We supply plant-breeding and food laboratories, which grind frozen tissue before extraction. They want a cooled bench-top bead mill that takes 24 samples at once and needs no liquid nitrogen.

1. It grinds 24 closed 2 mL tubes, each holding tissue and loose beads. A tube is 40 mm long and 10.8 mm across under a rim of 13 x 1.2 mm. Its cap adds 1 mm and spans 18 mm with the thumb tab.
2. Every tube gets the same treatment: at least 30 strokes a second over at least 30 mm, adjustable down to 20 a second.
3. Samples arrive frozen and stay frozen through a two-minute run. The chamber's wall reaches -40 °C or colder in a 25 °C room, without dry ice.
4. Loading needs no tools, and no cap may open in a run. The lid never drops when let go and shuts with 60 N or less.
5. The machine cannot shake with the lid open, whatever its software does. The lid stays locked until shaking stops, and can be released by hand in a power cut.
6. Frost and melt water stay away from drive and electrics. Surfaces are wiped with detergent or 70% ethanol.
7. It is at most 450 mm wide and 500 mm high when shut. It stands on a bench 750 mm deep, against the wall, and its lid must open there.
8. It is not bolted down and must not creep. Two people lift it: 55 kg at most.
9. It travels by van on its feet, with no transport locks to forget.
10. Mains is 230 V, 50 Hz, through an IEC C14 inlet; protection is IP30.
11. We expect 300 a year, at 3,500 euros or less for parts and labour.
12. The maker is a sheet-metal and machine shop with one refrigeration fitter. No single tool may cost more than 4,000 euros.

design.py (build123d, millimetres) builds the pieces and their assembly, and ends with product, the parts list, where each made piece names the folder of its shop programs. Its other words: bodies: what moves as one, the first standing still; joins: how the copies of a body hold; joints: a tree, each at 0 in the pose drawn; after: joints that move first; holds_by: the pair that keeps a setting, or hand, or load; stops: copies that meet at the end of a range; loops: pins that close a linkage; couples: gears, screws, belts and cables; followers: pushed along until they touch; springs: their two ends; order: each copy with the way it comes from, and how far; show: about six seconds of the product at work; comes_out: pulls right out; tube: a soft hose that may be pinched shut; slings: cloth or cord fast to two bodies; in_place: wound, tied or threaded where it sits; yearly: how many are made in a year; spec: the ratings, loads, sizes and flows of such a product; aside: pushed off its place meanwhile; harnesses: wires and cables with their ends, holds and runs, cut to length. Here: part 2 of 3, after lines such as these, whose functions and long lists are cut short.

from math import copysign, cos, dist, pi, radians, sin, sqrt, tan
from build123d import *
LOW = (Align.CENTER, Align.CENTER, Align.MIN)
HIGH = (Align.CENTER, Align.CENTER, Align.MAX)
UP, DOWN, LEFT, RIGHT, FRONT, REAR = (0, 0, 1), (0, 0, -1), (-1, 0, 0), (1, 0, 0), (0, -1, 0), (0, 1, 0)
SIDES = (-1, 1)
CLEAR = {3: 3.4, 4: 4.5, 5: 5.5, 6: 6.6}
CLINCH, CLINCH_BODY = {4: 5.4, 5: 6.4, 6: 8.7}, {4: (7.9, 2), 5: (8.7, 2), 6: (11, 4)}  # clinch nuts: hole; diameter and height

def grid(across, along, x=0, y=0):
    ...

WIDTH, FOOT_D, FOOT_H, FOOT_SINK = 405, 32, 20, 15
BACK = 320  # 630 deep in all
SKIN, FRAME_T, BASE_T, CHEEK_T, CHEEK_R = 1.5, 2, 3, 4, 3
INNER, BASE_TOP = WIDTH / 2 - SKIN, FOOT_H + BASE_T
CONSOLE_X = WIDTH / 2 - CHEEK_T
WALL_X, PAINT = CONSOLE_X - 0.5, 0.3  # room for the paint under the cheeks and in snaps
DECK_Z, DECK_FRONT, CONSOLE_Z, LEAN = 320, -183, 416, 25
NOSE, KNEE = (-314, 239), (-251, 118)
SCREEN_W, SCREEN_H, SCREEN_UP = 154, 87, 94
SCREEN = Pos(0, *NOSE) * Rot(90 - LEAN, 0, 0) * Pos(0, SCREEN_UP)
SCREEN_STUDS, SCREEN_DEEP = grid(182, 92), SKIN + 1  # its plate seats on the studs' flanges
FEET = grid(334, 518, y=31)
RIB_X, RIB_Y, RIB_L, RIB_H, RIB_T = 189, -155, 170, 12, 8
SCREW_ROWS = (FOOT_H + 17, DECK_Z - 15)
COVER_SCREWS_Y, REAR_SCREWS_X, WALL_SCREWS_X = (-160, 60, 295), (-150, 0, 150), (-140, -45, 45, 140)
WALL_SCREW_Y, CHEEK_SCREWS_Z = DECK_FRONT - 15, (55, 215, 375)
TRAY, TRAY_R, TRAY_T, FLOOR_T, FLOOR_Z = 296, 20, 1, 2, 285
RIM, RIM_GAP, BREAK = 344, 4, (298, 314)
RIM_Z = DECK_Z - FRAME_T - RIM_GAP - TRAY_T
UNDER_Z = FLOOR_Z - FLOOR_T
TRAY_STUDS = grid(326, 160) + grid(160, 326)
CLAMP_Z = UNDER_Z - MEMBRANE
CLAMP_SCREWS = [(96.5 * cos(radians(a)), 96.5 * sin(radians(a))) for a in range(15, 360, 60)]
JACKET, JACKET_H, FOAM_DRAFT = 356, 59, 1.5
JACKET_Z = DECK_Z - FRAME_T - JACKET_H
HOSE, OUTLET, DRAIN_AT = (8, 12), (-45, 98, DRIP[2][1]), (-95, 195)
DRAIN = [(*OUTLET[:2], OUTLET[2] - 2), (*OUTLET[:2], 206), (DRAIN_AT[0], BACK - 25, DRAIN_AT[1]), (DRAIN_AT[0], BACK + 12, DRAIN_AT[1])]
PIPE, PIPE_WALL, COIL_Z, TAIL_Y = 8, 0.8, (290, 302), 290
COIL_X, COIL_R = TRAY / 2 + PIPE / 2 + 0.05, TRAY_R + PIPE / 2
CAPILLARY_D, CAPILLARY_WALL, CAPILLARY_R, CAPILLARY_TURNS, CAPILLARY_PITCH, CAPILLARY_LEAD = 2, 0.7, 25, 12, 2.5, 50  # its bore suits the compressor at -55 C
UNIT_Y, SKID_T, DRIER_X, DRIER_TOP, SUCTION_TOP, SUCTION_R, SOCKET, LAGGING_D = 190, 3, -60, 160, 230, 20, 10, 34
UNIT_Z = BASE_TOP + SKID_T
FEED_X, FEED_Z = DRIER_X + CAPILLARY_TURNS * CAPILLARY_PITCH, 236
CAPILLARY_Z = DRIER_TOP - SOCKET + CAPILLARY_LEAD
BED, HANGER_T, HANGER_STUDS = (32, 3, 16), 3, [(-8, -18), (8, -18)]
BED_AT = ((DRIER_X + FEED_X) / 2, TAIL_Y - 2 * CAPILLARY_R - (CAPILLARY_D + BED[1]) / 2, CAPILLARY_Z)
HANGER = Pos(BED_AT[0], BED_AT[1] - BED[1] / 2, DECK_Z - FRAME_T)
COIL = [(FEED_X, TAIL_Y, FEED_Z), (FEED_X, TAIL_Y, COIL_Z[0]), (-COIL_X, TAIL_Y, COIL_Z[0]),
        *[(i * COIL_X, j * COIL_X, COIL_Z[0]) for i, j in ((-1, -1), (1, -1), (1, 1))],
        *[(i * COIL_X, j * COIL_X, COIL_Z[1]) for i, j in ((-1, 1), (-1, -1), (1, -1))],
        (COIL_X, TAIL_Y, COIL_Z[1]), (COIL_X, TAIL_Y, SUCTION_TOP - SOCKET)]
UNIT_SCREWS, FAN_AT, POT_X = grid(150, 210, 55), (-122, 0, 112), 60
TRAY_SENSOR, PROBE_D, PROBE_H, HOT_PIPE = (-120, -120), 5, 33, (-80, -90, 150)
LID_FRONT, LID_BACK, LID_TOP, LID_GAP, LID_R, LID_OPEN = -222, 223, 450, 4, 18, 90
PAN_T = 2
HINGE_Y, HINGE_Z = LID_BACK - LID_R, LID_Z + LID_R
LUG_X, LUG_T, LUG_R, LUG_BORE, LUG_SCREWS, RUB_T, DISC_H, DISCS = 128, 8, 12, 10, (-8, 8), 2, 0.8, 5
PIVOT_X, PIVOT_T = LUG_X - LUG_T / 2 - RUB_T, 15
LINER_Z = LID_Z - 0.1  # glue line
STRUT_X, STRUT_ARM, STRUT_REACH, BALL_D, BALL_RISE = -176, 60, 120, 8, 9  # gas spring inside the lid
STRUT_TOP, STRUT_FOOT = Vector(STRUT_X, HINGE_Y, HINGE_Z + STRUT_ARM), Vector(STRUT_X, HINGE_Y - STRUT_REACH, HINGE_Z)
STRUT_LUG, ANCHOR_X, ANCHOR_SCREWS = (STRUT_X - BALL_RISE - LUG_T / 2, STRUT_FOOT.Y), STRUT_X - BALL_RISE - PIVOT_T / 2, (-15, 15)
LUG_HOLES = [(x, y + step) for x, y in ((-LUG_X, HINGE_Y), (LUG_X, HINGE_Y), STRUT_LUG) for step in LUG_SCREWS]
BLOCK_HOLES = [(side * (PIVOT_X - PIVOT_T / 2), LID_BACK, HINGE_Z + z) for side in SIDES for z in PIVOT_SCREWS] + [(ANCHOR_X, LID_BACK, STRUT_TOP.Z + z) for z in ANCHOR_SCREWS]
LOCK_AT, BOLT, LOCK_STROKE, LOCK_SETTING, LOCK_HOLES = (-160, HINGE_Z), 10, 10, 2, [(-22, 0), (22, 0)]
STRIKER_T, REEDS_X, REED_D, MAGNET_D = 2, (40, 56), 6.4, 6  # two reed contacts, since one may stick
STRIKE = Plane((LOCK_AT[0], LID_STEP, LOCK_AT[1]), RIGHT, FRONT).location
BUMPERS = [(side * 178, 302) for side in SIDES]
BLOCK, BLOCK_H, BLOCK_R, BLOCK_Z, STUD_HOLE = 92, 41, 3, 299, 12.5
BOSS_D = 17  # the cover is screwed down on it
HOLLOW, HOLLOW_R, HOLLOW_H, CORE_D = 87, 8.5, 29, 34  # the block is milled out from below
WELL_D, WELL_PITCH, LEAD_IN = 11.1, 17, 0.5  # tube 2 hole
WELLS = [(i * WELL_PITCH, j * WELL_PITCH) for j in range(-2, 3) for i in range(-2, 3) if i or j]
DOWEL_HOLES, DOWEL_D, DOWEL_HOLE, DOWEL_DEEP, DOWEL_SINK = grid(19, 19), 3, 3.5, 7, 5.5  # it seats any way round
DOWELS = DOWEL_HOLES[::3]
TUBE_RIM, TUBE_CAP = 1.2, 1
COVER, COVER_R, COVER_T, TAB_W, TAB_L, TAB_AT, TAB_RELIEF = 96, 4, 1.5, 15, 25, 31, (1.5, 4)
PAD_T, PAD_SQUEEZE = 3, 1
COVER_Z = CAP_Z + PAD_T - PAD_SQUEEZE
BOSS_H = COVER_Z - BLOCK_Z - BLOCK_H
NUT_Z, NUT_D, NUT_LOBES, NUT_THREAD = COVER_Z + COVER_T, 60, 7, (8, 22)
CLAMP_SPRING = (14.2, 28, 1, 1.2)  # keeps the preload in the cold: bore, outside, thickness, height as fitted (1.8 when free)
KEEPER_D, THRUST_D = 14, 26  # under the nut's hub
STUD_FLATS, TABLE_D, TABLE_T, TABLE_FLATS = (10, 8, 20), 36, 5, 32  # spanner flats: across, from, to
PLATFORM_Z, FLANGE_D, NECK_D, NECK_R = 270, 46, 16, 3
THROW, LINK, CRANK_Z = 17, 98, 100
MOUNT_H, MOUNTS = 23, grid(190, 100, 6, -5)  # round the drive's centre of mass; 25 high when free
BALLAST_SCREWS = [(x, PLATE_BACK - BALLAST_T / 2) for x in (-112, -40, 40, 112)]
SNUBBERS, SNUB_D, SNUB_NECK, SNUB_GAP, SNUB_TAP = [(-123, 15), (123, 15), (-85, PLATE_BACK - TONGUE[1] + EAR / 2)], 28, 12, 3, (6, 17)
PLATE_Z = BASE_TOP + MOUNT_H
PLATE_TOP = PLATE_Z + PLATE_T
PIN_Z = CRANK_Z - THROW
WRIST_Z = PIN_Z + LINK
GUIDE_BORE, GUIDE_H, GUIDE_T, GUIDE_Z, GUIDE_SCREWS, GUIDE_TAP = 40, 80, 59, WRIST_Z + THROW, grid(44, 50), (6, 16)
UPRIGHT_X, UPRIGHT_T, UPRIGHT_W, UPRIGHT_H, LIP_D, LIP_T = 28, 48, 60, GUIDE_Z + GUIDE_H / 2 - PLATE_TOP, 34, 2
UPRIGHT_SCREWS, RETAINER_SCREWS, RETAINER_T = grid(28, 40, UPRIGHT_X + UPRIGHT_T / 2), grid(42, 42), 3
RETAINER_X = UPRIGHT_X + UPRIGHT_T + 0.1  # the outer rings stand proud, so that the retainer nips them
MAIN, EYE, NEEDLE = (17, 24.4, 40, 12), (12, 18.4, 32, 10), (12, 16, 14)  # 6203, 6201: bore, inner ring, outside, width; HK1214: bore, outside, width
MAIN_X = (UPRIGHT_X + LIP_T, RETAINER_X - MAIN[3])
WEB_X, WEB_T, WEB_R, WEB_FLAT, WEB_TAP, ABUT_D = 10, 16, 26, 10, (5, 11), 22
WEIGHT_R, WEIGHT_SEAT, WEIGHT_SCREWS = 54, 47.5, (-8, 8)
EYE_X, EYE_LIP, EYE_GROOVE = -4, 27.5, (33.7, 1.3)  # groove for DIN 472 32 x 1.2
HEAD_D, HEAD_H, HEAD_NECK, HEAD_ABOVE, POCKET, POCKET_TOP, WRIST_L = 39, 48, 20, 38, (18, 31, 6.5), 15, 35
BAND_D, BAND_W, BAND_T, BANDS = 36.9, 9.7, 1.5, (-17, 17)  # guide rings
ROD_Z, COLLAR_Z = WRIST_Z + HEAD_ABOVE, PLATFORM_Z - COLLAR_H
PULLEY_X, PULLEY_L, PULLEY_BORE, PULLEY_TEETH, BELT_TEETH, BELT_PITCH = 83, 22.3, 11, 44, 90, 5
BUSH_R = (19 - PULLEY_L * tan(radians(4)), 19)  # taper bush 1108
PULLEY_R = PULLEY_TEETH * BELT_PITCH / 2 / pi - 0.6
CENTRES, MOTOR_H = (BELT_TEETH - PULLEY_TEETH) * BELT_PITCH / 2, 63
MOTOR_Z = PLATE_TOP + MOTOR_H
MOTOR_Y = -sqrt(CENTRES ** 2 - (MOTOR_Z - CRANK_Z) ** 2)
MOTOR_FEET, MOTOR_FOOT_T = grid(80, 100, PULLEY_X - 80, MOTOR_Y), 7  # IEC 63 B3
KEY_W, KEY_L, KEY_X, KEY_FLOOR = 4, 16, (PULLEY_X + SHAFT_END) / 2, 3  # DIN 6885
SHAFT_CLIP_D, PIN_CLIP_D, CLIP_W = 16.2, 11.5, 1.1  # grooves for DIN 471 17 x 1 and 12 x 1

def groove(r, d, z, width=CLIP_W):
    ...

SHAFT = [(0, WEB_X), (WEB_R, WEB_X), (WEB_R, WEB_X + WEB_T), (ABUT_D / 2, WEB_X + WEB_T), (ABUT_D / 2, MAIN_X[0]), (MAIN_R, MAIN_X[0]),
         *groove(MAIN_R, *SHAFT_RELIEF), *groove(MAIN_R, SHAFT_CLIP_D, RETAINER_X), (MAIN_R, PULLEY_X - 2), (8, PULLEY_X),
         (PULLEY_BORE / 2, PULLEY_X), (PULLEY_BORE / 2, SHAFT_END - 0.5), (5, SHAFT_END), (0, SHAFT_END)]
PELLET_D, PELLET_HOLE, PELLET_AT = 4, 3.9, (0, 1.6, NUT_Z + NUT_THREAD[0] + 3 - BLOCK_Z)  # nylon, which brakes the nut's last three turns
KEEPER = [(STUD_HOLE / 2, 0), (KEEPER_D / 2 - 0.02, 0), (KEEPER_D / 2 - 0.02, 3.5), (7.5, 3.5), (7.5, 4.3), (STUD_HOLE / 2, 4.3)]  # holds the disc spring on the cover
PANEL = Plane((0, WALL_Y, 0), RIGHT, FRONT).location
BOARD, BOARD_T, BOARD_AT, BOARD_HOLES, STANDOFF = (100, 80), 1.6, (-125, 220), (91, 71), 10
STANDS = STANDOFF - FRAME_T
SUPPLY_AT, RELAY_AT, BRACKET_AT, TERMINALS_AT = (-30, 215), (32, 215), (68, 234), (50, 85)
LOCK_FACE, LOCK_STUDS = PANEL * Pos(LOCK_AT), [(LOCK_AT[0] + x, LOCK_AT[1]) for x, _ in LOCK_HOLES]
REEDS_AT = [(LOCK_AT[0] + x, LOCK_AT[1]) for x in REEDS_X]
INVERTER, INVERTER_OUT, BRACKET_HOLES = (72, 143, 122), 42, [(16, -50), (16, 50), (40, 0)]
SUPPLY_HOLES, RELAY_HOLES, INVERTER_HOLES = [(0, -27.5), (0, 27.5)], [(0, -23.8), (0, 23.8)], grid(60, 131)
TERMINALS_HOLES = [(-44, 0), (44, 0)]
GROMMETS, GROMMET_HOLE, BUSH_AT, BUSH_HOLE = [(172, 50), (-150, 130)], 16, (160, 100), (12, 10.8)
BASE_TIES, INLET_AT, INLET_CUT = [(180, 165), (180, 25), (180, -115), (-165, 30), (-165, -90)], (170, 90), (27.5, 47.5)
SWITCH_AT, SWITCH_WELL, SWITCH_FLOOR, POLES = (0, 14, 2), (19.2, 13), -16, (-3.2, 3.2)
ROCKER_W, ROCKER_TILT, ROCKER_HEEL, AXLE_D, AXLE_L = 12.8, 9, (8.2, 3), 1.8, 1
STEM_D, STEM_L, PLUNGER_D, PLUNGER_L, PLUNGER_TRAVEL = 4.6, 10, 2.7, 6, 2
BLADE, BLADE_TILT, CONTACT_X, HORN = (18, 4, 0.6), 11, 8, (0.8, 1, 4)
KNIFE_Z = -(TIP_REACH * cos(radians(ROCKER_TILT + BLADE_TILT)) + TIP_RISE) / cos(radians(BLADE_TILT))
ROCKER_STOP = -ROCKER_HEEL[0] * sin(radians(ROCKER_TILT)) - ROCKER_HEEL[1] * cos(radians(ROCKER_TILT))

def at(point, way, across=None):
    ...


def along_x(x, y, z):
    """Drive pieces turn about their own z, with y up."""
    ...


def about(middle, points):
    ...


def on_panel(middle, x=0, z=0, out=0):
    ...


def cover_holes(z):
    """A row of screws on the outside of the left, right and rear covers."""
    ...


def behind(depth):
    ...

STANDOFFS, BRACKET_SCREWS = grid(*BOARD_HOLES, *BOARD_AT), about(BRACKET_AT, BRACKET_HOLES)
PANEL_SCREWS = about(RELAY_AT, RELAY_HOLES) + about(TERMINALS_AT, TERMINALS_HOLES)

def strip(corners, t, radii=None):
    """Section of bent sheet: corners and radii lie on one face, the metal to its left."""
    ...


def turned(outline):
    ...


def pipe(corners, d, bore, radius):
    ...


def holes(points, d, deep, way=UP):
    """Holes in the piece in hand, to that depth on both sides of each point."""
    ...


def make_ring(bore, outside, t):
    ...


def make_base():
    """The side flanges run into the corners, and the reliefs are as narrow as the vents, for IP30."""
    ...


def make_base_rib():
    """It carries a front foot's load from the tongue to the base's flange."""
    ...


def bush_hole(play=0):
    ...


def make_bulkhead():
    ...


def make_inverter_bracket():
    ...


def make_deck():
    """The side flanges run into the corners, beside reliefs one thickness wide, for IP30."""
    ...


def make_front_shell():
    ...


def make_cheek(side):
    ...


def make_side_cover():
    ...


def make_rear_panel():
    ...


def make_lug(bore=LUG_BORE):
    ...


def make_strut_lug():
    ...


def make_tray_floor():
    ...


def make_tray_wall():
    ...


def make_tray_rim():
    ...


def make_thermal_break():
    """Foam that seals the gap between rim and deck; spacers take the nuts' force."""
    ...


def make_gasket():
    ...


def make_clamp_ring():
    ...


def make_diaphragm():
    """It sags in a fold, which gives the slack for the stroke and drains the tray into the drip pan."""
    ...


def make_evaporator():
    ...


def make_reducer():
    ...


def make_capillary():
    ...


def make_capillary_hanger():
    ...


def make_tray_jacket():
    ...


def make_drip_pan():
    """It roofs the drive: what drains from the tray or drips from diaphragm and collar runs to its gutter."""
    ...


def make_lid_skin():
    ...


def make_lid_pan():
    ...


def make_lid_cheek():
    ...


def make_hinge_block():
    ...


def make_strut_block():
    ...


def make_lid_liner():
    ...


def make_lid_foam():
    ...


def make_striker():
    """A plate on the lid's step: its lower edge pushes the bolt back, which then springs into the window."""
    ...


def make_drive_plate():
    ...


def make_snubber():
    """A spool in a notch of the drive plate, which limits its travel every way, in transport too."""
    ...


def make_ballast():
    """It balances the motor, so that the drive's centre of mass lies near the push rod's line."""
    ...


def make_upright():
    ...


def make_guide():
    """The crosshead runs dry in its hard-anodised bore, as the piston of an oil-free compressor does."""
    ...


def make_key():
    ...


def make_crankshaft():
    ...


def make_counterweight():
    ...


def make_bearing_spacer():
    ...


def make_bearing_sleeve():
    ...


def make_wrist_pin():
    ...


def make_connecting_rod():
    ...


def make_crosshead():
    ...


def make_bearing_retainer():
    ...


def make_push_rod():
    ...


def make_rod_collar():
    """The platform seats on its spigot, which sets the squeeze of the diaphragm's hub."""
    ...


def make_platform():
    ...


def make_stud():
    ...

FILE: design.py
def make_tube_block():
    """Hollow, so that it is light and cools fast; the tubes hang by their rims and are pushed up from below."""
    with BuildPart() as block:
        with BuildSketch():
            RectangleRounded(BLOCK, BLOCK, BLOCK_R)
        extrude(amount=BLOCK_H)
        with BuildSketch():
            RectangleRounded(HOLLOW, HOLLOW, HOLLOW_R)
            Circle(CORE_D / 2, mode=Mode.SUBTRACT)
        extrude(amount=HOLLOW_H, mode=Mode.SUBTRACT)
        with Locations(*[(*p, BLOCK_H) for p in WELLS]):
            CounterSinkHole(WELL_D / 2, WELL_D / 2 + LEAD_IN, counter_sink_angle=90)
        Cylinder(BOSS_D / 2, BLOCK_H + BOSS_H, align=LOW)
        Hole(STUD_HOLE / 2)
        with Locations(*[at(p, DOWN) for p in DOWEL_HOLES]):
            CounterSinkHole(DOWEL_HOLE / 2, DOWEL_SINK / 2, DOWEL_DEEP, 90)
    return block.part


def cover_plan(hole):
    """The square of cover and pad, notched where the tabs turn down."""
    with BuildSketch() as plan:
        RectangleRounded(COVER, COVER, COVER_R)
        with PolarLocations(COVER / 2, 4):
            with GridLocations(0, 2 * TAB_AT, 1, 2):
                Rectangle(2 * TAB_RELIEF[1], TAB_W + 2 * TAB_RELIEF[0], mode=Mode.SUBTRACT)
        Circle(hole / 2, mode=Mode.SUBTRACT)
    return plan.sketch


def make_clamp_cover():
    with BuildPart() as tab:
        with BuildSketch(Plane.XZ):
            add(strip([(0, COVER_T - TAB_L), (0, COVER_T), (-TAB_RELIEF[1], COVER_T)], COVER_T))
        extrude(amount=TAB_W / 2, both=True)
        fillet(tab.edges().filter_by(Axis.X).group_by(Axis.Z)[0], 1.5)
    with BuildPart() as cover:
        extrude(cover_plan(KEEPER_D), COVER_T)
        with PolarLocations(COVER / 2, 4):
            with GridLocations(0, 2 * TAB_AT, 1, 2):
                add(tab.part)
    return cover.part


def make_spring_keeper():
    """A bush in the cover, whose lip keeps the disc spring on it."""
    return turned(KEEPER)


def make_cover_pad():
    with BuildPart() as pad:
        extrude(cover_plan(BOSS_D + 2), PAD_T)
    return pad.part


# Bought units and standard parts

def make_hand_nut():
    with BuildPart() as nut:
        with BuildSketch(Plane.XY.offset(14)) as star:
            Circle(NUT_D / 2 - 8)
            with PolarLocations(NUT_D / 2 - 13, NUT_LOBES, -12):
                Circle(13)
            fillet([v for v in star.vertices() if dist((v.X, v.Y), (0, 0)) < NUT_D / 2 - 3.5], 3)
        extrude(amount=20)
        with BuildSketch(Plane.XY.offset(14)):  # bead at the mould's parting
            add(star.sketch_local)
            offset(amount=0.4)
        extrude(amount=0.8)
        with BuildSketch(Plane.XZ):  # domed top
            with BuildLine():
                Polyline((10, 33), (0, 33), (0, 0), (NUT_D / 2 + 1, 0), (NUT_D / 2 + 1, 27.5))
                RadiusArc((10, 33), (NUT_D / 2 + 1, 27.5), 70)
            make_face()
        revolve(axis=Axis.Z, mode=Mode.INTERSECT)
        with Locations((0, 0, 14)):  # the hub stops just short of the cover
            Cylinder(15.5, 13.7, align=HIGH)
        with Locations((0, 0, 33)):
            CounterBoreHole(6, 10, 33 - NUT_THREAD[1])
        with Locations(at((0, 0), DOWN)):  # seat of its thrust bearing
            CounterBoreHole(THRUST_D / 2 + 0.05, CLAMP_SPRING[1] / 2 + 0.5, 3.2, NUT_THREAD[0])
    return nut.part


def make_thrust_plate():
    r, rim, face, top = THRUST_D / 2, CLAMP_SPRING[1] / 2, CLAMP_SPRING[3], NUT_THREAD[0]
    return turned([(7.9, face), (rim, face), (rim, 3), (r, 3), (r, top), (7.9, top)])


def make_tube():
    """Tube 2, with its snap cap shut; the rim's underside lies on z = 0."""
    with BuildPart() as tube:
        with BuildSketch(Plane.XZ) as wall:
            Polygon((0, TUBE_RIM - 40), (5.2, TUBE_RIM - 40), (5.4, 0), (6.5, 0), (6.5, TUBE_RIM), (4.5, TUBE_RIM),
                    (4.3, TUBE_RIM - 39), (0, TUBE_RIM - 39), align=None)
            fillet(wall.vertices().sort_by_distance((5.2, TUBE_RIM - 40))[0], 5)
            fillet(wall.vertices().sort_by_distance((4.3, TUBE_RIM - 39))[0], 4)
        revolve(axis=Axis.Z)
        with BuildSketch(Plane.XY.offset(TUBE_RIM + TUBE_CAP)):  # cap with its thumb tab
            Circle(6.2)
            RectangleRounded(18, 5, 1.5)
        extrude(amount=0.1 - TUBE_CAP)
        with Locations((-7.3, 0, 0.6)):  # hinge
            Box(3, 4, TUBE_RIM, align=LOW)
    return tube.part


def make_bead():
    with BuildPart() as bead:
        Sphere(2.5, align=LOW)
    return bead.part


def make_motor():
    with BuildPart() as motor:
        add(turned([(7.6, -2), (30, -2), (52, -12), (52, -140), (58, -140), (58, -184), (52, -190), (0, -190), (0, -30), (7.6, -30)]))
        with BuildSketch(Plane.XY.offset(-22)):  # fins
            with PolarLocations(54, 24):
                Rectangle(8, 2.5)
        extrude(amount=-118)
        with Locations((0, -MOTOR_H, -80)):  # feet
            Box(120, MOTOR_FOOT_T, 100, align=(Align.CENTER, Align.MIN, Align.CENTER))
            Box(64, 26, 100, align=(Align.CENTER, Align.MIN, Align.CENTER))
        with Locations((0, 72, -75)):  # terminal box
            Box(76, 60, 76)
        holes([(y - MOTOR_Y, -MOTOR_H, x - PULLEY_X) for x, y in MOTOR_FEET], 7, MOTOR_FOOT_T, REAR)
    return motor.part


def make_motor_shaft():
    with BuildPart() as shaft:
        add(turned([(0, PULLEY_X - 29), (7.5, PULLEY_X - 29), (7.5, PULLEY_X), *SHAFT[-4:]]))
        add(make_key())
    return shaft.part


def make_taper_bush():
    with BuildPart() as bush:
        Cone(*BUSH_R, PULLEY_L, align=LOW)
        Hole(PULLEY_BORE / 2 - 0.02)  # as drawn shut
        Box(KEY_W, 7.3, PULLEY_L, align=(Align.CENTER, Align.MIN, Align.MIN), mode=Mode.SUBTRACT)
        Box(1.5, BUSH_R[1], PULLEY_L, align=(Align.CENTER, Align.MAX, Align.MIN), mode=Mode.SUBTRACT)
    return bush.part


def make_pulley():
    rim = PULLEY_R + 3.5
    return turned([(BUSH_R[0], 0), (rim, 0), *groove(rim, 2 * PULLEY_R, 1.5, PULLEY_L - 3), (rim, PULLEY_L), (BUSH_R[1], PULLEY_L)])


def make_belt():
    with BuildPart() as belt:
        with BuildSketch():
            middle = (MOTOR_Y / 2, (MOTOR_Z - CRANK_Z) / 2)
            SlotCenterPoint(middle, (0, 0), 2 * PULLEY_R + 3.5)
            SlotCenterPoint(middle, (0, 0), 2 * PULLEY_R, mode=Mode.SUBTRACT)
        extrude(amount=7.5, both=True)
    return belt.part


def make_mount():
    with BuildPart() as mount:
        add(turned([(0, 0), (15, 0), (15, 3), (9, 10), (9, MOUNT_H - 10), (15, MOUNT_H - 3), (15, MOUNT_H), (0, MOUNT_H)]))
        holes([(0, 0, 0), (0, 0, MOUNT_H)], 6, 9)
    return mount.part


def make_foot():
    with BuildPart() as foot:
        Cone(FOOT_D / 2 - 1.5, FOOT_D / 2, FOOT_H, align=LOW)
        fillet(foot.edges().sort_by(Axis.Z)[0], 2.5)
        holes([(0, 0)], 11, FOOT_SINK)
        holes([(0, 0)], 5.3, FOOT_H)
    return foot.part


def make_condenser():
    with BuildPart() as unit:
        with Locations((-15, 0)):  # the unit's tray
            Box(350, 230, 2, align=LOW)
        with Locations(*[(5, y) for x, y in UNIT_SCREWS[::2]]):  # skids
            Box(310, 20, SKID_T, align=HIGH)
        holes(UNIT_SCREWS, CLEAR[6], SKID_T)
        with Locations((-165, 0, 2)):
            Box(50, 220, 215, align=LOW)
        with Locations((-165, 0, 10)):  # air ways between the fins
            with GridLocations(0, 8, 1, 23):
                Box(50, 5, 199, align=LOW, mode=Mode.SUBTRACT)
        with Locations(at((-140, 0, FAN_AT[2]), RIGHT)):  # shroud
            add(make_ring(180, 184, 32))
        with Locations(at(FAN_AT, RIGHT)):  # fan motor
            add(turned([(0, -10), (3, -10), (3, 14), (32, 14), (32, 54), (0, 54)]))
        with Locations((FAN_AT[0] + 34, 0, 2)):
            Box(3, 40, FAN_AT[2], align=LOW)
    return unit.part


def make_fan():
    with BuildPart() as fan:
        Cylinder(22, 20)
        with PolarLocations(50, 5):
            Box(66, 32, 1.5, rotation=(30, 0, 0))
        Hole(3.05)
    return fan.part


def make_compressor():
    with BuildPart() as pot:
        with BuildSketch(Plane.XY.offset(22)):
            SlotOverall(190, 144)
        extrude(amount=168)
        fillet(pot.edges().filter_by(Plane.XY), 28)
        with Locations((0, 0, 20)):  # foot plate on four grommets
            Box(170, 100, 3, align=LOW)
            with GridLocations(148, 78, 2, 2):
                Cylinder(10, 18, align=HIGH)
        with Locations((100, 0, 125)):  # starter and terminal box
            Box(36, 56, 56)
    return pot.part


def make_unit_pipes():
    y, z = TAIL_Y - UNIT_Y, HOT_PIPE[2]
    drier, suction = DRIER_TOP - UNIT_Z, SUCTION_TOP - UNIT_Z
    with BuildPart() as pipes:
        add(pipe([(POT_X, -72, z), (POT_X, HOT_PIPE[1], z), (-140, HOT_PIPE[1], z)], 6, 4.6, 14))  # hot gas
        add(pipe([(-140, y, 25), (DRIER_X, y, 25), (DRIER_X, y, drier - 90)], 6, 4.6, 14))  # liquid
        with Locations((DRIER_X, y, drier)):
            add(turned([(2.3, -90), (3, -90), (9.5, -82), (9.5, -20), (2, -8), (2, 0), (1.05, 0), (1.05, -12), (2.3, -20)]))
        add(pipe([(POT_X, 72, z), (POT_X, y, z), (COIL_X, y, z), (COIL_X, y, suction - SOCKET)], PIPE, PIPE - 2 * PIPE_WALL, SUCTION_R))
        with Locations((COIL_X, y, suction)):  # socket for the evaporator's tail
            add(turned([(3.5, -SOCKET - 3), (4.9, -SOCKET), (4.9, 0), (4.06, 0), (4.06, -SOCKET), (3.5, -SOCKET)]))
    return pipes.part


def make_lagging(corners, radii):
    """From the jacket along a cold pipe, so that no frost drips on the electrics."""
    return pipe([(corners[0][0], JACKET / 2, corners[0][2]), *corners], LAGGING_D, PIPE, radii)


def make_tray_sensor():
    """Its plastic stem holds the bead in the chamber's air, level with the samples."""
    return turned([(0, -PROBE_H), (1.5, -PROBE_H), (PROBE_D / 2, 6 - PROBE_H), (PROBE_D / 2, 0), (6, 0), (6, 1.5), (3, 1.5), (3, 27), (0, 27)])


def make_hose_nipple():
    r = HOSE[0] / 2
    return turned([(r - 1, 0), (7, 0), (7, 2), (r + 0.2, 2), (r + 0.2, 9), (r + 0.6, 9), (r - 0.2, 14), (r - 1, 14)])


def make_capillary_tie():
    with BuildPart() as tie:
        with BuildSketch():
            with Locations((0, (CAPILLARY_D - HANGER_T) / 2)):
                RectangleRounded(BED[0] + 2.4, HANGER_T + BED[1] + CAPILLARY_D + 2.5, 1.2)
                Rectangle(BED[0], HANGER_T + BED[1] + CAPILLARY_D + 0.1, mode=Mode.SUBTRACT)
        extrude(amount=1.8, both=True)
    return tie.part


def make_pipe_sensor():
    with BuildPart() as sensor:
        Box(20, 9, 10, align=LOW)
        holes([(0, 0, 0)], 6, 10, RIGHT)
    return sensor.part


def make_cased(plate, body, points, d=CLEAR[4]):
    """A unit in a case, on a plate with screw holes: inverter, terminals and display."""
    with BuildPart() as unit:
        Box(*plate, align=LOW)
        Box(*body, align=LOW)
        holes(points, d, plate[2])
    return unit.part


def make_inverter():
    wide, high, deep = INVERTER
    with BuildPart() as inverter:
        add(make_cased((wide, high, 3), (wide, 118, deep), INVERTER_HOLES, 5))
        with Locations((0, 0, 5)):  # air ways of the heat sink
            with GridLocations(9, 0, 7, 1):
                Box(5, high, 34, align=LOW, mode=Mode.SUBTRACT)
    return inverter.part


def make_relay():
    with BuildPart() as relay:
        Box(45, 60, 23, align=LOW)
        with Locations(*[(*p, 23) for p in RELAY_HOLES]):
            CounterBoreHole(CLEAR[4] / 2, 5, 20)
    return relay.part


def make_supply():
    with BuildPart() as supply:
        Box(51, 78, 28, align=LOW)
        with Locations((0, -39, 18)):  # step for the terminals
            Box(51, 28, 10, align=LOW, mode=Mode.SUBTRACT)
        holes(SUPPLY_HOLES, 3, 3)
    return supply.part


def make_screen():
    with BuildPart() as screen:
        Box(SCREEN_W - 0.6, SCREEN_H - 0.6, SCREEN_DEEP, align=HIGH)  # the glass lies flush in the window
        with Locations(at((0, 0, -SCREEN_DEEP), DOWN, RIGHT)):
            add(make_cased((196, 106, SKIN), (165, 100, 13), SCREEN_STUDS))
    return screen.part


def make_screen_gasket():
    with BuildPart() as gasket:
        with BuildSketch(Plane.XY.offset(-SCREEN_DEEP)):
            Rectangle(SCREEN_W + 14, SCREEN_H + 14)
            Rectangle(SCREEN_W, SCREEN_H, mode=Mode.SUBTRACT)
        extrude(amount=1.5)
    return gasket.part


def make_lock():
    with BuildPart() as lock:
        with BuildSketch():
            RectangleRounded(56, 30, 3)
            with Locations(*LOCK_HOLES):  # it is set to the shut lid in these slots
                SlotCenterToCenter(2 * LOCK_SETTING, CLEAR[4], rotation=90, mode=Mode.SUBTRACT)
        extrude(amount=2)
        Box(28, 30, 55, align=LOW)
        Box(BOLT + 0.2, BOLT + 0.2, 18 + LOCK_STROKE, align=LOW, mode=Mode.SUBTRACT)
    return lock.part


def make_lock_bolt():
    """The striker slides down the slant; without power, a blade from the side of the lid's step does the same."""
    half = BOLT / 2
    with BuildPart() as bolt:
        with BuildSketch(Plane.YZ):
            Polygon((-20, -half), (LOCK_STROKE, -half), (LOCK_STROKE, 1 - half), (1, half), (-20, half), align=None)
        extrude(amount=half, both=True)
    return bolt.part


def make_switch():
    r, grip = REED_D / 2, FRAME_T + PAINT
    return turned([(0, -1), (5, -1), (5, 0), (r, 0), (r, grip), (r + 0.5, grip), (r, grip + 3), (r, 19), (0, 19)])


def make_ball_stud():
    with BuildPart() as stud:
        with BuildSketch(Plane.XY.offset(-BALL_RISE)):
            RegularPolygon(4, 6, major_radius=False)
        extrude(amount=3)
        add(turned([(0, -BALL_RISE - 10), (3, -BALL_RISE - 10), (3, -BALL_RISE), (2.2, -BALL_RISE), (2.2, 0), (0, 0)]))
        Sphere(BALL_D / 2)
    return stud.part


def strut_half(*outline):
    """Tube or rod of the gas spring, along z from the middle of its ball socket."""
    with BuildPart() as half:
        add(turned([(0, 5), (4, 5), (4, 16), *outline]))
        with Locations(at((-2.4, 0, 0), RIGHT)):
            Cylinder(6.5, BALL_D, align=LOW)
        Sphere(BALL_D / 2 + 0.05, rotation=(0, 90, 0), mode=Mode.SUBTRACT)
    return half.part


def make_strut_tube():
    return strut_half((7.5, 18), (7.5, 106), (3.05, 106), (3.05, 22), (0, 22))


def make_strut_rod():
    return strut_half((3, 16), (3, 101), (0, 101))


def switch_well():
    """The room in the inlet for rocker and blades."""
    with BuildPart() as well:
        with Locations((0, 0, SWITCH_FLOOR)):
            Box(*SWITCH_WELL, 2 - SWITCH_FLOOR, align=LOW)
            Box(SWITCH_WELL[0], 1, ROCKER_STOP - SWITCH_FLOOR, align=LOW, mode=Mode.SUBTRACT)  # the wall between the poles stops the rocker
        holes([(0, side * SWITCH_WELL[1] / 2, 0) for side in SIDES], AXLE_D, AXLE_L, REAR)  # stub axles
        with BuildSketch(*[Plane.XZ.offset(y) for y in POLES]):  # knife edges
            Polygon((-1, SWITCH_FLOOR), (1, SWITCH_FLOOR), (0, KNIFE_Z), align=None)
        extrude(amount=(BLADE[1] + HORN[1]) / 2, both=True, mode=Mode.SUBTRACT)
        with Locations(*[(0, y, KNIFE_Z) for y in POLES]):
            with GridLocations(0, BLADE[1], 1, 2):  # horns in the blade's notches
                Box(*HORN, mode=Mode.SUBTRACT)
            with Locations(*[Rot(0, side * BLADE_TILT, 0) * Pos(side * CONTACT_X, 0) for side in SIDES]):  # fixed contact and rest
                Cylinder(1, 3, align=HIGH, mode=Mode.SUBTRACT)
    return well.part


def make_inlet():
    with BuildPart() as inlet:
        Box(31, 51.5, 3, align=LOW)
        Box(INLET_CUT[0] - 0.4, INLET_CUT[1] - 0.4, 24, align=HIGH)
        with BuildSketch(Plane((0, -13.5, 3))):  # IEC 60320 C14
            Polygon((-12.3, -8.3), (12.3, -8.3), (12.3, 3.3), (7.3, 8.3), (-7.3, 8.3), (-12.3, 3.3), align=None)
        extrude(amount=-16.5, mode=Mode.SUBTRACT)
        with Locations((-7, -15.5, -14), (7, -15.5, -14), (0, -11.5, -13.5)):
            Box(2, 4, 15, align=LOW)
        with Locations(SWITCH_AT):
            add(switch_well(), mode=Mode.SUBTRACT)
        with Locations((0, 0.5, 3)):  # fuse drawer
            Box(23, 7, 1.5)
        with Locations((-5, 14, -24), (5, 14, -24), (0, -11.5, -24)):  # tabs 4.8
            Box(0.8, 4.8, 16)
        with BuildSketch(Plane.XZ):  # snaps behind the panel
            with Locations((0, -SKIN - PAINT)):
                Trapezoid(INLET_CUT[0] + 1.4, 7, 80, rotation=180, align=(Align.CENTER, Align.MIN))
                Rectangle(25, 20, mode=Mode.SUBTRACT)
        extrude(amount=4, both=True)
    return inlet.part


def make_rocker():
    x, drop = ROCKER_HEEL
    with BuildPart() as rocker:
        with BuildSketch(Plane.XZ):
            Polygon((-x, -drop), (x, -drop), (8.8, 3.2), (0, 1.8), (-8.8, 3.2), align=None)
        extrude(amount=ROCKER_W / 2, both=True)
        with Locations(*[(0, y) for y in POLES]):
            Cylinder(STEM_D / 2, STEM_L, align=HIGH)
            Cylinder(PLUNGER_D / 2 + 0.05, STEM_L, align=HIGH, mode=Mode.SUBTRACT)
        holes([(0, side * ROCKER_W / 2, 0) for side in SIDES], AXLE_D + 0.1, AXLE_L, REAR)
    return rocker.part


def make_plunger():
    with BuildPart() as plunger:
        Cylinder(PLUNGER_D / 2, PLUNGER_L - PLUNGER_D / 2, align=LOW)
        Sphere(PLUNGER_D / 2)
    return plunger.part


def make_contact_blade():
    with BuildPart() as blade:
        Box(*BLADE, align=LOW)
        with GridLocations(0, BLADE[1], 1, 2):
            Box(HORN[0] + 0.4, HORN[1] + 0.2, BLADE[2], align=LOW, mode=Mode.SUBTRACT)
    return blade.part


def make_board():
    with BuildPart() as board:
        Box(*BOARD, BOARD_T, align=LOW)
        holes(grid(*BOARD_HOLES), 3.2, BOARD_T)
    return board.part


def make_screw(d, length, head, high, dome=0, shoulder=(0, 0)):
    """A socket screw; the head bears on z = 0, or stands on a shoulder (diameter, length) that does."""
    with BuildPart() as screw:
        with Locations((0, 0, shoulder[1])):
            Cylinder(head / 2, high, align=LOW)
        fillet(screw.edges().sort_by(Axis.Z)[-1], dome or 0.1 * d)
        with BuildSketch(Plane.XY.offset(shoulder[1] + high)):
            RegularPolygon(0.31 * d, 6, major_radius=False)
        extrude(amount=-0.6 * high, mode=Mode.SUBTRACT)
        if shoulder[1]:
            Cylinder(shoulder[0] / 2, shoulder[1], align=LOW)
        Cylinder(d / 2, length, align=HIGH)
    return screw.part


def make_button_screw(d, length):
    return make_screw(d, length, 1.9 * d, 0.55 * d, 0.48 * d)


def make_cap_screw(d, length):
    return make_screw(d, length, 1.5 * d + 1, d)


def make_carriage_bolt():
    with BuildPart() as bolt:
        Cylinder(8, 3.5, align=LOW)
        fillet(bolt.edges().sort_by(Axis.Z)[-1], 3)
        Box(6, 6, 4, align=HIGH)
        Cylinder(3, 25, align=HIGH)
    return bolt.part


def make_flange_nut(d):
    with BuildPart() as nut:
        with BuildSketch():
            RegularPolygon(0.75 * d + 0.5, 6, major_radius=False)
        extrude(amount=d)
        Cylinder(d + 1, 1, align=LOW)
        Hole(d / 2)
    return nut.part


def make_weld_stud():
    return turned([(0, 0), (2.75, 0), (2.75, 1), (2, 1), (2, 9.6), (1.6, 10), (0, 10)])


def make_clinch_nut(d):
    wide, high = CLINCH_BODY[d]
    return turned([(d / 2, -0.9), (CLINCH[d] / 2, -0.9), (CLINCH[d] / 2, 0), (wide / 2, 0), (wide / 2, high), (d / 2, high)])


def make_earth_tab():
    with BuildPart() as tab:
        Box(10, 12, 0.8, align=LOW)
        Box(6.3, 0.8, 10, align=LOW)
    return tab.part


def make_disc_spring(bore, outside, t, high):
    return turned([(outside / 2, 0), (outside / 2, t), (bore / 2, high), (bore / 2, high - t)])


def make_split_ring(bore, outside, t):
    with BuildPart() as clip:
        add(make_ring(bore, outside, t))
        with Locations((outside / 2, 0)):
            Box(outside, bore / 5, 2 * t, mode=Mode.SUBTRACT)
    return clip.part


def make_cable_bush():
    with BuildPart() as bush:
        extrude(bush_hole(), -8)
        add(turned([(0, 0), (7.5, 0), (7.5, 3), (0, 3)]))
        add(turned([(0, -FRAME_T - PAINT), (6.6, -FRAME_T - PAINT), (5, -7), (0, -7)]))
        Hole(3.45)
    return bush.part


def make_grommet():
    r = GROMMET_HOLE / 2
    return turned([(6, 2), (6, -4), (r, -4), (r + 1.5, -FRAME_T), (r, -FRAME_T), (r, 0), (r + 2.5, 0), (r + 2.5, 2)])


def make_hole_plug():
    grip = SKIN + PAINT
    with BuildPart() as plug:
        add(turned([(0, 0), (9.8, 0), (9.8, -6), (10.6, -6), (11.5, -grip), (10.9, -grip), (10.9, 0), (13, 0), (12.5, 1), (0, 1)]))
        with PolarLocations(10.5, 8):
            Box(4, 1.5, 6, align=HIGH, mode=Mode.SUBTRACT)
    return plug.part


UNIT = Pos(0, UNIT_Y, UNIT_Z)
INLET = at((INLET_AT[0], BACK, INLET_AT[1]), REAR, LEFT)
SWITCH = INLET * Pos(SWITCH_AT)
ROCKER = SWITCH * Rot(0, -ROCKER_TILT, 0)
EARTHS, RING_T = [Pos(175, 245, BASE_TOP), at((110, BACK - SKIN, 65), FRONT)], 0.8
PIVOTS = [at((side * PIVOT_X, HINGE_Y, HINGE_Z), (side, 0, 0)) for side in SIDES]
DISC_PLACES = [at((0, 0, LUG_T + 2 * RUB_T + (n + n % 2) * DISC_H), DOWN if n % 2 else UP) for n in range(DISCS)]
INVERTER_FACE = along_x(*on_panel(BRACKET_AT, out=INVERTER_OUT))
GROMMET_PLACES = [PANEL * Pos(p) for p in GROMMETS] + [at((DRAIN_AT[0], BACK, DRAIN_AT[1]), REAR)]
SUCTION_Z = UNIT_Z + HOT_PIPE[2]

# Earth leads: the panel's tab, its tab on the base, and the lead's length
BONDS = {"Bulkhead-1": (PANEL * Pos(-18, 75), (-60, -228), 100), "Deck-1": (at((-188, 55, DECK_Z - FRAME_T), DOWN), (-180, 55), 262),
         "Front shell-1": (at((-130, KNEE[0] + SKIN, 75), REAR), (-100, -228), 150),
         **{f"Side cover-{n}": (at((side * INNER, 0, 110), (-side, 0, 0)), (side * 152, -20), 150) for n, side in enumerate(SIDES, 1)}}

if __name__ == "__main__":
    m4x6, m4x8, m6x10 = make_button_screw(4, 6), make_button_screw(4, 8), make_button_screw(6, 10)
    weld_stud, flange_nut, tube, bead = make_weld_stud(), make_flange_nut(4), make_tube(), make_bead()
    side_cover, lid_cheek, pulley = make_side_cover(), make_lid_cheek(), make_pulley()
    clinch_nut, earth_tab, disc_spring = make_clinch_nut(4), make_earth_tab(), make_disc_spring(10.2, 20, 0.5, DISC_H)  # 1.15 high when free
    inner = {b: make_ring(b[0], b[1], b[3]) for b in (MAIN, EYE)}
    outer = {b: make_ring(b[1] + 0.04, b[2], b[3]) for b in inner}
    shafts = [(0, CRANK_Z), (MOTOR_Y, MOTOR_Z)]
    assembly = Compound(children=[
        Pos(0, 0, FOOT_H) * make_base(),  # Base-1
        *[Pos(side * RIB_X, RIB_Y, FOOT_H) * make_base_rib() for side in SIDES],  # Base rib
        *[Pos(p) * make_foot() for p in FEET],  # Foot
        *[at((*p, FOOT_SINK), DOWN) * make_button_screw(5, 10) for p in FEET],  # Foot screw
        *[Pos(*p, BASE_TOP) * make_clinch_nut(5) for p in FEET],  # Foot nut
        Location() * make_bulkhead(),  # Bulkhead-1
        *[Pos(x, WALL_SCREW_Y, BASE_TOP + FRAME_T) * m4x8 for x in WALL_SCREWS_X],  # Bulkhead screw
        *[at((x, WALL_SCREW_Y, FOOT_H), DOWN) * clinch_nut for x in WALL_SCREWS_X],  # Bulkhead nut
        Pos(0, 0, DECK_Z) * make_deck(),  # Deck-1
        *[PANEL * Pos(x, SCREW_ROWS[1]) * m4x6 for x in WALL_SCREWS_X],  # Deck screw
        *[PANEL * Pos(x, SCREW_ROWS[1]) * behind(2 * FRAME_T) * clinch_nut for x in WALL_SCREWS_X],  # Deck nut
        Pos(0, BACK, 0) * make_rear_panel(),  # Rear panel-1
        *[Pos(side * (INNER + SKIN / 2), 0, 0) * side_cover for side in SIDES],  # Side cover
        *[hole * m4x8 for hole in cover_holes(SCREW_ROWS[0])],  # Lower screw
        *[hole * behind(SKIN + BASE_T) * clinch_nut for hole in cover_holes(SCREW_ROWS[0])],  # Lower nut
        *[hole * m4x6 for hole in cover_holes(SCREW_ROWS[1])],  # Upper screw
        *[hole * behind(SKIN + FRAME_T) * clinch_nut for hole in cover_holes(SCREW_ROWS[1])],  # Upper nut
        Location() * make_front_shell(),  # Front shell-1
        Pos(-CONSOLE_X, 0, 0) * make_cheek(-1),  # Left cheek-1
        Pos(CONSOLE_X, 0, 0) * make_cheek(1),  # Right cheek-1
        *[at((side * WIDTH / 2, WALL_SCREW_Y, z), (side, 0, 0)) * make_button_screw(4, 10) for side in SIDES for z in CHEEK_SCREWS_Z],  # Cheek screw
        *[at((side * (WALL_X - FRAME_T), WALL_SCREW_Y, z), (-side, 0, 0)) * clinch_nut for side in SIDES for z in CHEEK_SCREWS_Z],  # Cheek nut
        SCREEN * make_screen(),  # Touch display-1
        SCREEN * make_screen_gasket(),  # Display gasket-1
        *[SCREEN * at((*p, -SKIN), DOWN) * weld_stud for p in SCREEN_STUDS],  # Shell stud
        *[SCREEN * at((*p, -SCREEN_DEEP - SKIN), DOWN) * flange_nut for p in SCREEN_STUDS],  # Shell nut

        Pos(0, 0, UNDER_Z) * make_tray_floor(),  # Tray floor-1
        Pos(0, 0, FLOOR_Z) * make_tray_wall(),  # Tray wall-1
        Pos(0, 0, RIM_Z) * make_tray_rim(),  # Tray rim-1
        Pos(0, 0, RIM_Z + TRAY_T / 2) * make_thermal_break(),  # Thermal break-1
        *[at((*p, DECK_Z - FRAME_T), DOWN) * weld_stud for p in TRAY_STUDS],  # Tray stud
        *[Pos(*p, RIM_Z + TRAY_T) * make_ring(4.3, 8, RIM_GAP - 1) for p in TRAY_STUDS],  # Tray spacer
        *[at((*p, RIM_Z), DOWN) * flange_nut for p in TRAY_STUDS],  # Tray nut
        Pos(0, 0, DECK_Z) * make_gasket(),  # Gasket-1
        Pos(0, 0, CLAMP_Z) * make_diaphragm(),  # Diaphragm-1
        Pos(0, 0, UNDER_Z) * make_clamp_ring(),  # Clamp ring-1
        *[Pos(*p, FLOOR_Z) * m4x8 for p in CLAMP_SCREWS],  # Ring screw
        Pos(0, 0, JACKET_Z) * make_tray_jacket(),  # Tray jacket-1
        Location() * make_drip_pan(),  # Drip pan-1
        at(OUTLET, DOWN) * make_hose_nipple(),  # Hose nipple-1
        Location() * pipe(DRAIN, HOSE[1], HOSE[0], 24),  # Drain hose-1
        at((*TRAY_SENSOR, UNDER_Z), DOWN) * make_tray_sensor(),  # Tray sensor-1
        Location() * make_evaporator(),  # Evaporator-1
        Pos(FEED_X, TAIL_Y, FEED_Z) * make_reducer(),  # Reducer-1
        along_x(DRIER_X, TAIL_Y - CAPILLARY_R, CAPILLARY_Z) * make_capillary(),  # Capillary-1
        HANGER * make_capillary_hanger(),  # Capillary hanger-1
        *[HANGER * at(p, DOWN) * weld_stud for p in HANGER_STUDS],  # Hanger stud
        *[HANGER * at((*p, -HANGER_T), DOWN) * flange_nut for p in HANGER_STUDS],  # Hanger nut
        Pos(BED_AT) * Box(*BED),  # Capillary pad-1
        Pos(BED_AT) * make_capillary_tie(),  # Capillary tie-1
        UNIT * make_condenser(),  # Condenser-1
        UNIT * at(FAN_AT, RIGHT) * make_fan(),  # Condenser fan-1
        UNIT * Pos(POT_X, 0) * make_compressor(),  # Compressor-1
        UNIT * make_unit_pipes(),  # Unit pipes-1
        *[UNIT * Pos(*p, 2) * make_button_screw(6, 12) for p in UNIT_SCREWS],  # Unit screw
        *[UNIT * Pos(p) * behind(SKID_T + BASE_T) * make_clinch_nut(6) for p in UNIT_SCREWS],  # Unit nut
        Location() * make_lagging([COIL[2], COIL[1], (FEED_X, TAIL_Y, FEED_Z - 6)], COIL_R),  # Feed lagging-1
        Location() * make_lagging([COIL[-2], (COIL_X, TAIL_Y, SUCTION_Z), (POT_X + SUCTION_R, TAIL_Y, SUCTION_Z)], [COIL_R, SUCTION_R]),  # Suction lagging-1
        UNIT * Pos(HOT_PIPE) * make_pipe_sensor(),  # Pipe sensor-1

        *[Pos(side * LUG_X, HINGE_Y, DECK_Z) * make_lug() for side in SIDES],  # Hinge lug
        Pos(*STRUT_LUG, DECK_Z) * make_strut_lug(),  # Strut lug-1
        *[at((*p, DECK_Z - FRAME_T), DOWN) * m4x8 for p in LUG_HOLES],  # Lug screw
        *[Pos(*p, DECK_Z) * turned([(0, 0), (8, 0), (7, LID_GAP), (0, LID_GAP)]) for p in BUMPERS],  # Bumper
        Location() * make_lid_skin(),  # Lid skin-1
        Location() * make_lid_pan(),  # Lid pan-1
        *[Pos(side * (INNER + SKIN / 2), 0, 0) * lid_cheek for side in SIDES],  # Lid cheek
        Pos(0, 0, LINER_Z) * make_lid_liner(),  # Lid liner-1
        Pos(0, 0, LINER_Z) * make_lid_foam(),  # Lid foam-1
        *[Pos(side * (PIVOT_X - PIVOT_T / 2), HINGE_Y, HINGE_Z) * make_hinge_block() for side in SIDES],  # Hinge block
        Pos(ANCHOR_X, HINGE_Y, STRUT_TOP.Z) * make_strut_block(),  # Strut block-1
        *[at(p, REAR) * make_button_screw(5, 12) for p in BLOCK_HOLES],  # Block screw
        *[at(p, RIGHT) * make_ball_stud() for p in (STRUT_FOOT, STRUT_TOP)],  # Ball stud
        at(STRUT_FOOT, STRUT_TOP - STRUT_FOOT, RIGHT) * make_strut_rod(),  # Gas spring rod-1
        at(STRUT_TOP, STRUT_FOOT - STRUT_TOP, RIGHT) * make_strut_tube(),  # Gas spring tube-1
        *[pivot * Pos(0, 0, z) * make_ring(10.2, 20, RUB_T) for z in (0, RUB_T + LUG_T) for pivot in PIVOTS],  # Friction washer
        *[pivot * place * disc_spring for pivot in PIVOTS for place in DISC_PLACES],  # Disc spring
        *[pivot * make_screw(8, 13, 16, 7, shoulder=(LUG_BORE - 0.05, LUG_T + 2 * RUB_T + DISCS * DISC_H)) for pivot in PIVOTS],  # Hinge bolt
        *[pivot * Pos(0, 0, WIDTH / 2 - PIVOT_X) * make_hole_plug() for pivot in PIVOTS],  # Hole plug
        STRIKE * make_striker(),  # Striker-1
        *[STRIKE * Pos(p) * behind(PAN_T) * clinch_nut for p in LOCK_HOLES],  # Striker nut
        *[STRIKE * Pos(*p, STRIKER_T) * m4x6 for p in LOCK_HOLES],  # Striker screw
        *[STRIKE * Pos(x, 0) * Cylinder(MAGNET_D / 2, STRIKER_T, align=LOW) for x in REEDS_X],  # Lid magnet
        *[PANEL * Pos(*p, -FRAME_T) * Cylinder(2, 12, align=LOW) for p in LOCK_STUDS],  # Setting stud
        *[PANEL * Pos(*p, 2) * flange_nut for p in LOCK_STUDS],  # Setting nut
        LOCK_FACE * make_lock(),  # Lid lock-1
        Pos(LOCK_AT[0], DECK_FRONT, LOCK_AT[1]) * make_lock_bolt(),  # Lock catch-1
        *[PANEL * Pos(*p, -FRAME_T) * make_switch() for p in REEDS_AT],  # Lid switch

        *[Pos(*p, BASE_TOP) * make_mount() for p in MOUNTS],  # Isolator
        *[at((*p, FOOT_H), DOWN) * m6x10 for p in MOUNTS],  # Isolator screw
        *[Pos(*p, BASE_TOP) * make_snubber() for p in SNUBBERS],  # Snubber
        *[at((*p, FOOT_H), DOWN) * make_button_screw(6, 16) for p in SNUBBERS],  # Snubber screw
        Pos(0, 0, PLATE_Z) * make_drive_plate(),  # Drive plate-1
        *[Pos(*p, PLATE_TOP) * make_cap_screw(6, 16) for p in MOUNTS],  # Plate screw
        Pos(0, 0, PLATE_TOP) * make_ballast(),  # Ballast-1
        *[at((*p, PLATE_Z), DOWN) * make_cap_screw(6, 20) for p in BALLAST_SCREWS],  # Ballast screw
        along_x(UPRIGHT_X, 0, CRANK_Z) * make_upright(),  # Upright-1
        *[at((*p, PLATE_Z), DOWN) * make_cap_screw(6, 20) for p in UPRIGHT_SCREWS],  # Upright screw
        *[along_x(x, 0, CRANK_Z) * inner[MAIN] for x in MAIN_X],  # Main bearing inner
        *[along_x(x, 0, CRANK_Z) * outer[MAIN] for x in MAIN_X],  # Main bearing outer
        along_x(RETAINER_X, 0, CRANK_Z) * make_bearing_retainer(),  # Bearing retainer-1
        *[along_x(RETAINER_X + RETAINER_T, y, CRANK_Z + z) * make_button_screw(4, 12) for y, z in RETAINER_SCREWS],  # Retainer screw
        along_x(0, 0, CRANK_Z) * make_crankshaft(),  # Crankshaft-1
        along_x(MAIN_X[0] + MAIN[3], 0, CRANK_Z) * make_bearing_spacer(),  # Bearing spacer-1
        along_x(MAIN_X[0] + MAIN[3], 0, CRANK_Z) * make_bearing_sleeve(),  # Bearing sleeve-1
        along_x(RETAINER_X, 0, CRANK_Z) * make_split_ring(SHAFT_CLIP_D, 21, 1),  # Shaft circlip-1
        along_x(0, 0, CRANK_Z) * make_key(),  # Pulley key-1
        along_x(WEB_X, 0, CRANK_Z) * make_counterweight(),  # Counterweight-1
        *[Pos(WEB_X + WEB_T / 2, y, CRANK_Z + WEIGHT_SEAT) * make_cap_screw(5, 45) for y in WEIGHT_SCREWS],  # Weight screw
        along_x(0, 0, PIN_Z) * make_connecting_rod(),  # Connecting rod-1
        along_x(EYE_X, 0, PIN_Z) * inner[EYE],  # Big end inner-1
        along_x(EYE_X, 0, PIN_Z) * outer[EYE],  # Big end outer-1
        at((EYE_X, 0, PIN_Z), LEFT) * make_split_ring(EYE_LIP, EYE_GROOVE[0], 1.2),  # Eye circlip-1
        at((EYE_X, 0, PIN_Z), LEFT) * make_split_ring(PIN_CLIP_D, 15.7, 1),  # Pin circlip-1
        along_x(-NEEDLE[2] / 2, 0, WRIST_Z) * make_ring(NEEDLE[0] + 0.04, *NEEDLE[1:]),  # Small end bearing-1
        at((WRIST_L / 2, 0, WRIST_Z), LEFT) * make_wrist_pin(),  # Wrist pin-1
        Pos(0, 0, WRIST_Z) * make_crosshead(),  # Crosshead-1
        *[Pos(0, 0, WRIST_Z + z - BAND_W / 2) * make_split_ring(BAND_D, BAND_D + 2 * BAND_T, BAND_W) for z in BANDS],  # Guide ring
        Pos(0, 0, GUIDE_Z) * make_guide(),  # Guide-1
        *[along_x(UPRIGHT_X + UPRIGHT_T, y, GUIDE_Z + z) * make_cap_screw(6, 60) for y, z in GUIDE_SCREWS],  # Guide screw
        along_x(PULLEY_X, MOTOR_Y, MOTOR_Z) * make_motor(),  # Motor-1
        along_x(0, MOTOR_Y, MOTOR_Z) * make_motor_shaft(),  # Motor shaft-1
        *[at((*p, PLATE_Z), DOWN) * make_carriage_bolt() for p in MOTOR_FEET],  # Motor bolt
        *[Pos(*p, PLATE_TOP + MOTOR_FOOT_T) * make_flange_nut(6) for p in MOTOR_FEET],  # Motor nut
        *[along_x(PULLEY_X, *p) * pulley for p in shafts],  # Pulley
        *[along_x(PULLEY_X, *p) * make_taper_bush() for p in shafts],  # Taper bush
        along_x(PULLEY_X + PULLEY_L / 2, 0, CRANK_Z) * make_belt(),  # Belt-1

        Pos(0, 0, ROD_Z) * make_push_rod(),  # Push rod-1
        Pos(0, 0, COLLAR_Z) * make_rod_collar(),  # Rod collar-1
        Pos(0, 0, PLATFORM_Z) * make_platform(),  # Platform-1
        *[Pos(*p, BLOCK_Z - TABLE_T) * make_split_ring(1.8, DOWEL_D, 10) for p in DOWELS],  # Dowel
        Pos(0, 0, BLOCK_Z) * make_stud(),  # Clamp stud-1
        Pos(0, 0, BLOCK_Z) * at(PELLET_AT, REAR) * Cylinder(PELLET_D / 2, PELLET_D, align=LOW),  # Locking pellet-1
        Pos(0, 0, BLOCK_Z) * make_tube_block(),  # Tube block-1
        *[Location((*p, BLOCK_Z + BLOCK_H), 45) * tube for p in WELLS],  # Tube
        *[Pos(*p, BLOCK_Z + BLOCK_H + TUBE_RIM - 39) * bead for p in WELLS],  # Bead
        Pos(0, 0, COVER_Z - PAD_T) * make_cover_pad(),  # Cover pad-1
        Pos(0, 0, COVER_Z) * make_clamp_cover(),  # Clamp cover-1
        Pos(0, 0, COVER_Z) * make_spring_keeper(),  # Spring keeper-1
        Pos(0, 0, NUT_Z) * make_disc_spring(*CLAMP_SPRING),  # Clamp spring-1
        Pos(0, 0, NUT_Z) * make_thrust_plate(),  # Thrust plate-1
        Pos(0, 0, NUT_Z) * make_hand_nut(),  # Hand nut-1

        *[PANEL * Pos(*p, -FRAME_T) * make_ring(3, 4.2, STANDOFF) for p in STANDOFFS],  # Standoff
        PANEL * Pos(*BOARD_AT, STANDS) * make_board(),  # Control board-1
        *[PANEL * Pos(*p, STANDS + BOARD_T) * make_button_screw(3, 6) for p in STANDOFFS],  # Board screw
        PANEL * Pos(SUPPLY_AT) * make_supply(),  # Power supply-1
        *[PANEL * at((*p, -FRAME_T), DOWN) * make_button_screw(3, 4) for p in about(SUPPLY_AT, SUPPLY_HOLES)],  # Supply screw
        PANEL * Pos(RELAY_AT) * make_relay(),  # Relay-1
        PANEL * Pos(TERMINALS_AT) * make_cased((98, 20, 3), (78, 20, 18), TERMINALS_HOLES),  # Terminal block-1
        *[PANEL * Pos(*p, 3) * m4x8 for p in PANEL_SCREWS],  # Panel screw
        *[PANEL * Pos(p) * behind(FRAME_T) * clinch_nut for p in PANEL_SCREWS + BRACKET_SCREWS],  # Panel nut
        PANEL * Pos(BRACKET_AT) * make_inverter_bracket(),  # Inverter bracket-1
        *[PANEL * Pos(*p, FRAME_T) * m4x6 for p in BRACKET_SCREWS],  # Bracket screw
        INVERTER_FACE * make_inverter(),  # Inverter-1
        *[INVERTER_FACE * Pos(*p, 3) * m4x8 for p in INVERTER_HOLES],  # Inverter screw
        *[INVERTER_FACE * Pos(p) * behind(FRAME_T) * clinch_nut for p in INVERTER_HOLES],  # Inverter nut
        PANEL * Pos(BUSH_AT) * make_cable_bush(),  # Cable bush-1
        *[place * make_grommet() for place in GROMMET_PLACES],  # Grommet
        INLET * make_inlet(),  # Mains inlet-1
        ROCKER * make_rocker(),  # Mains rocker-1
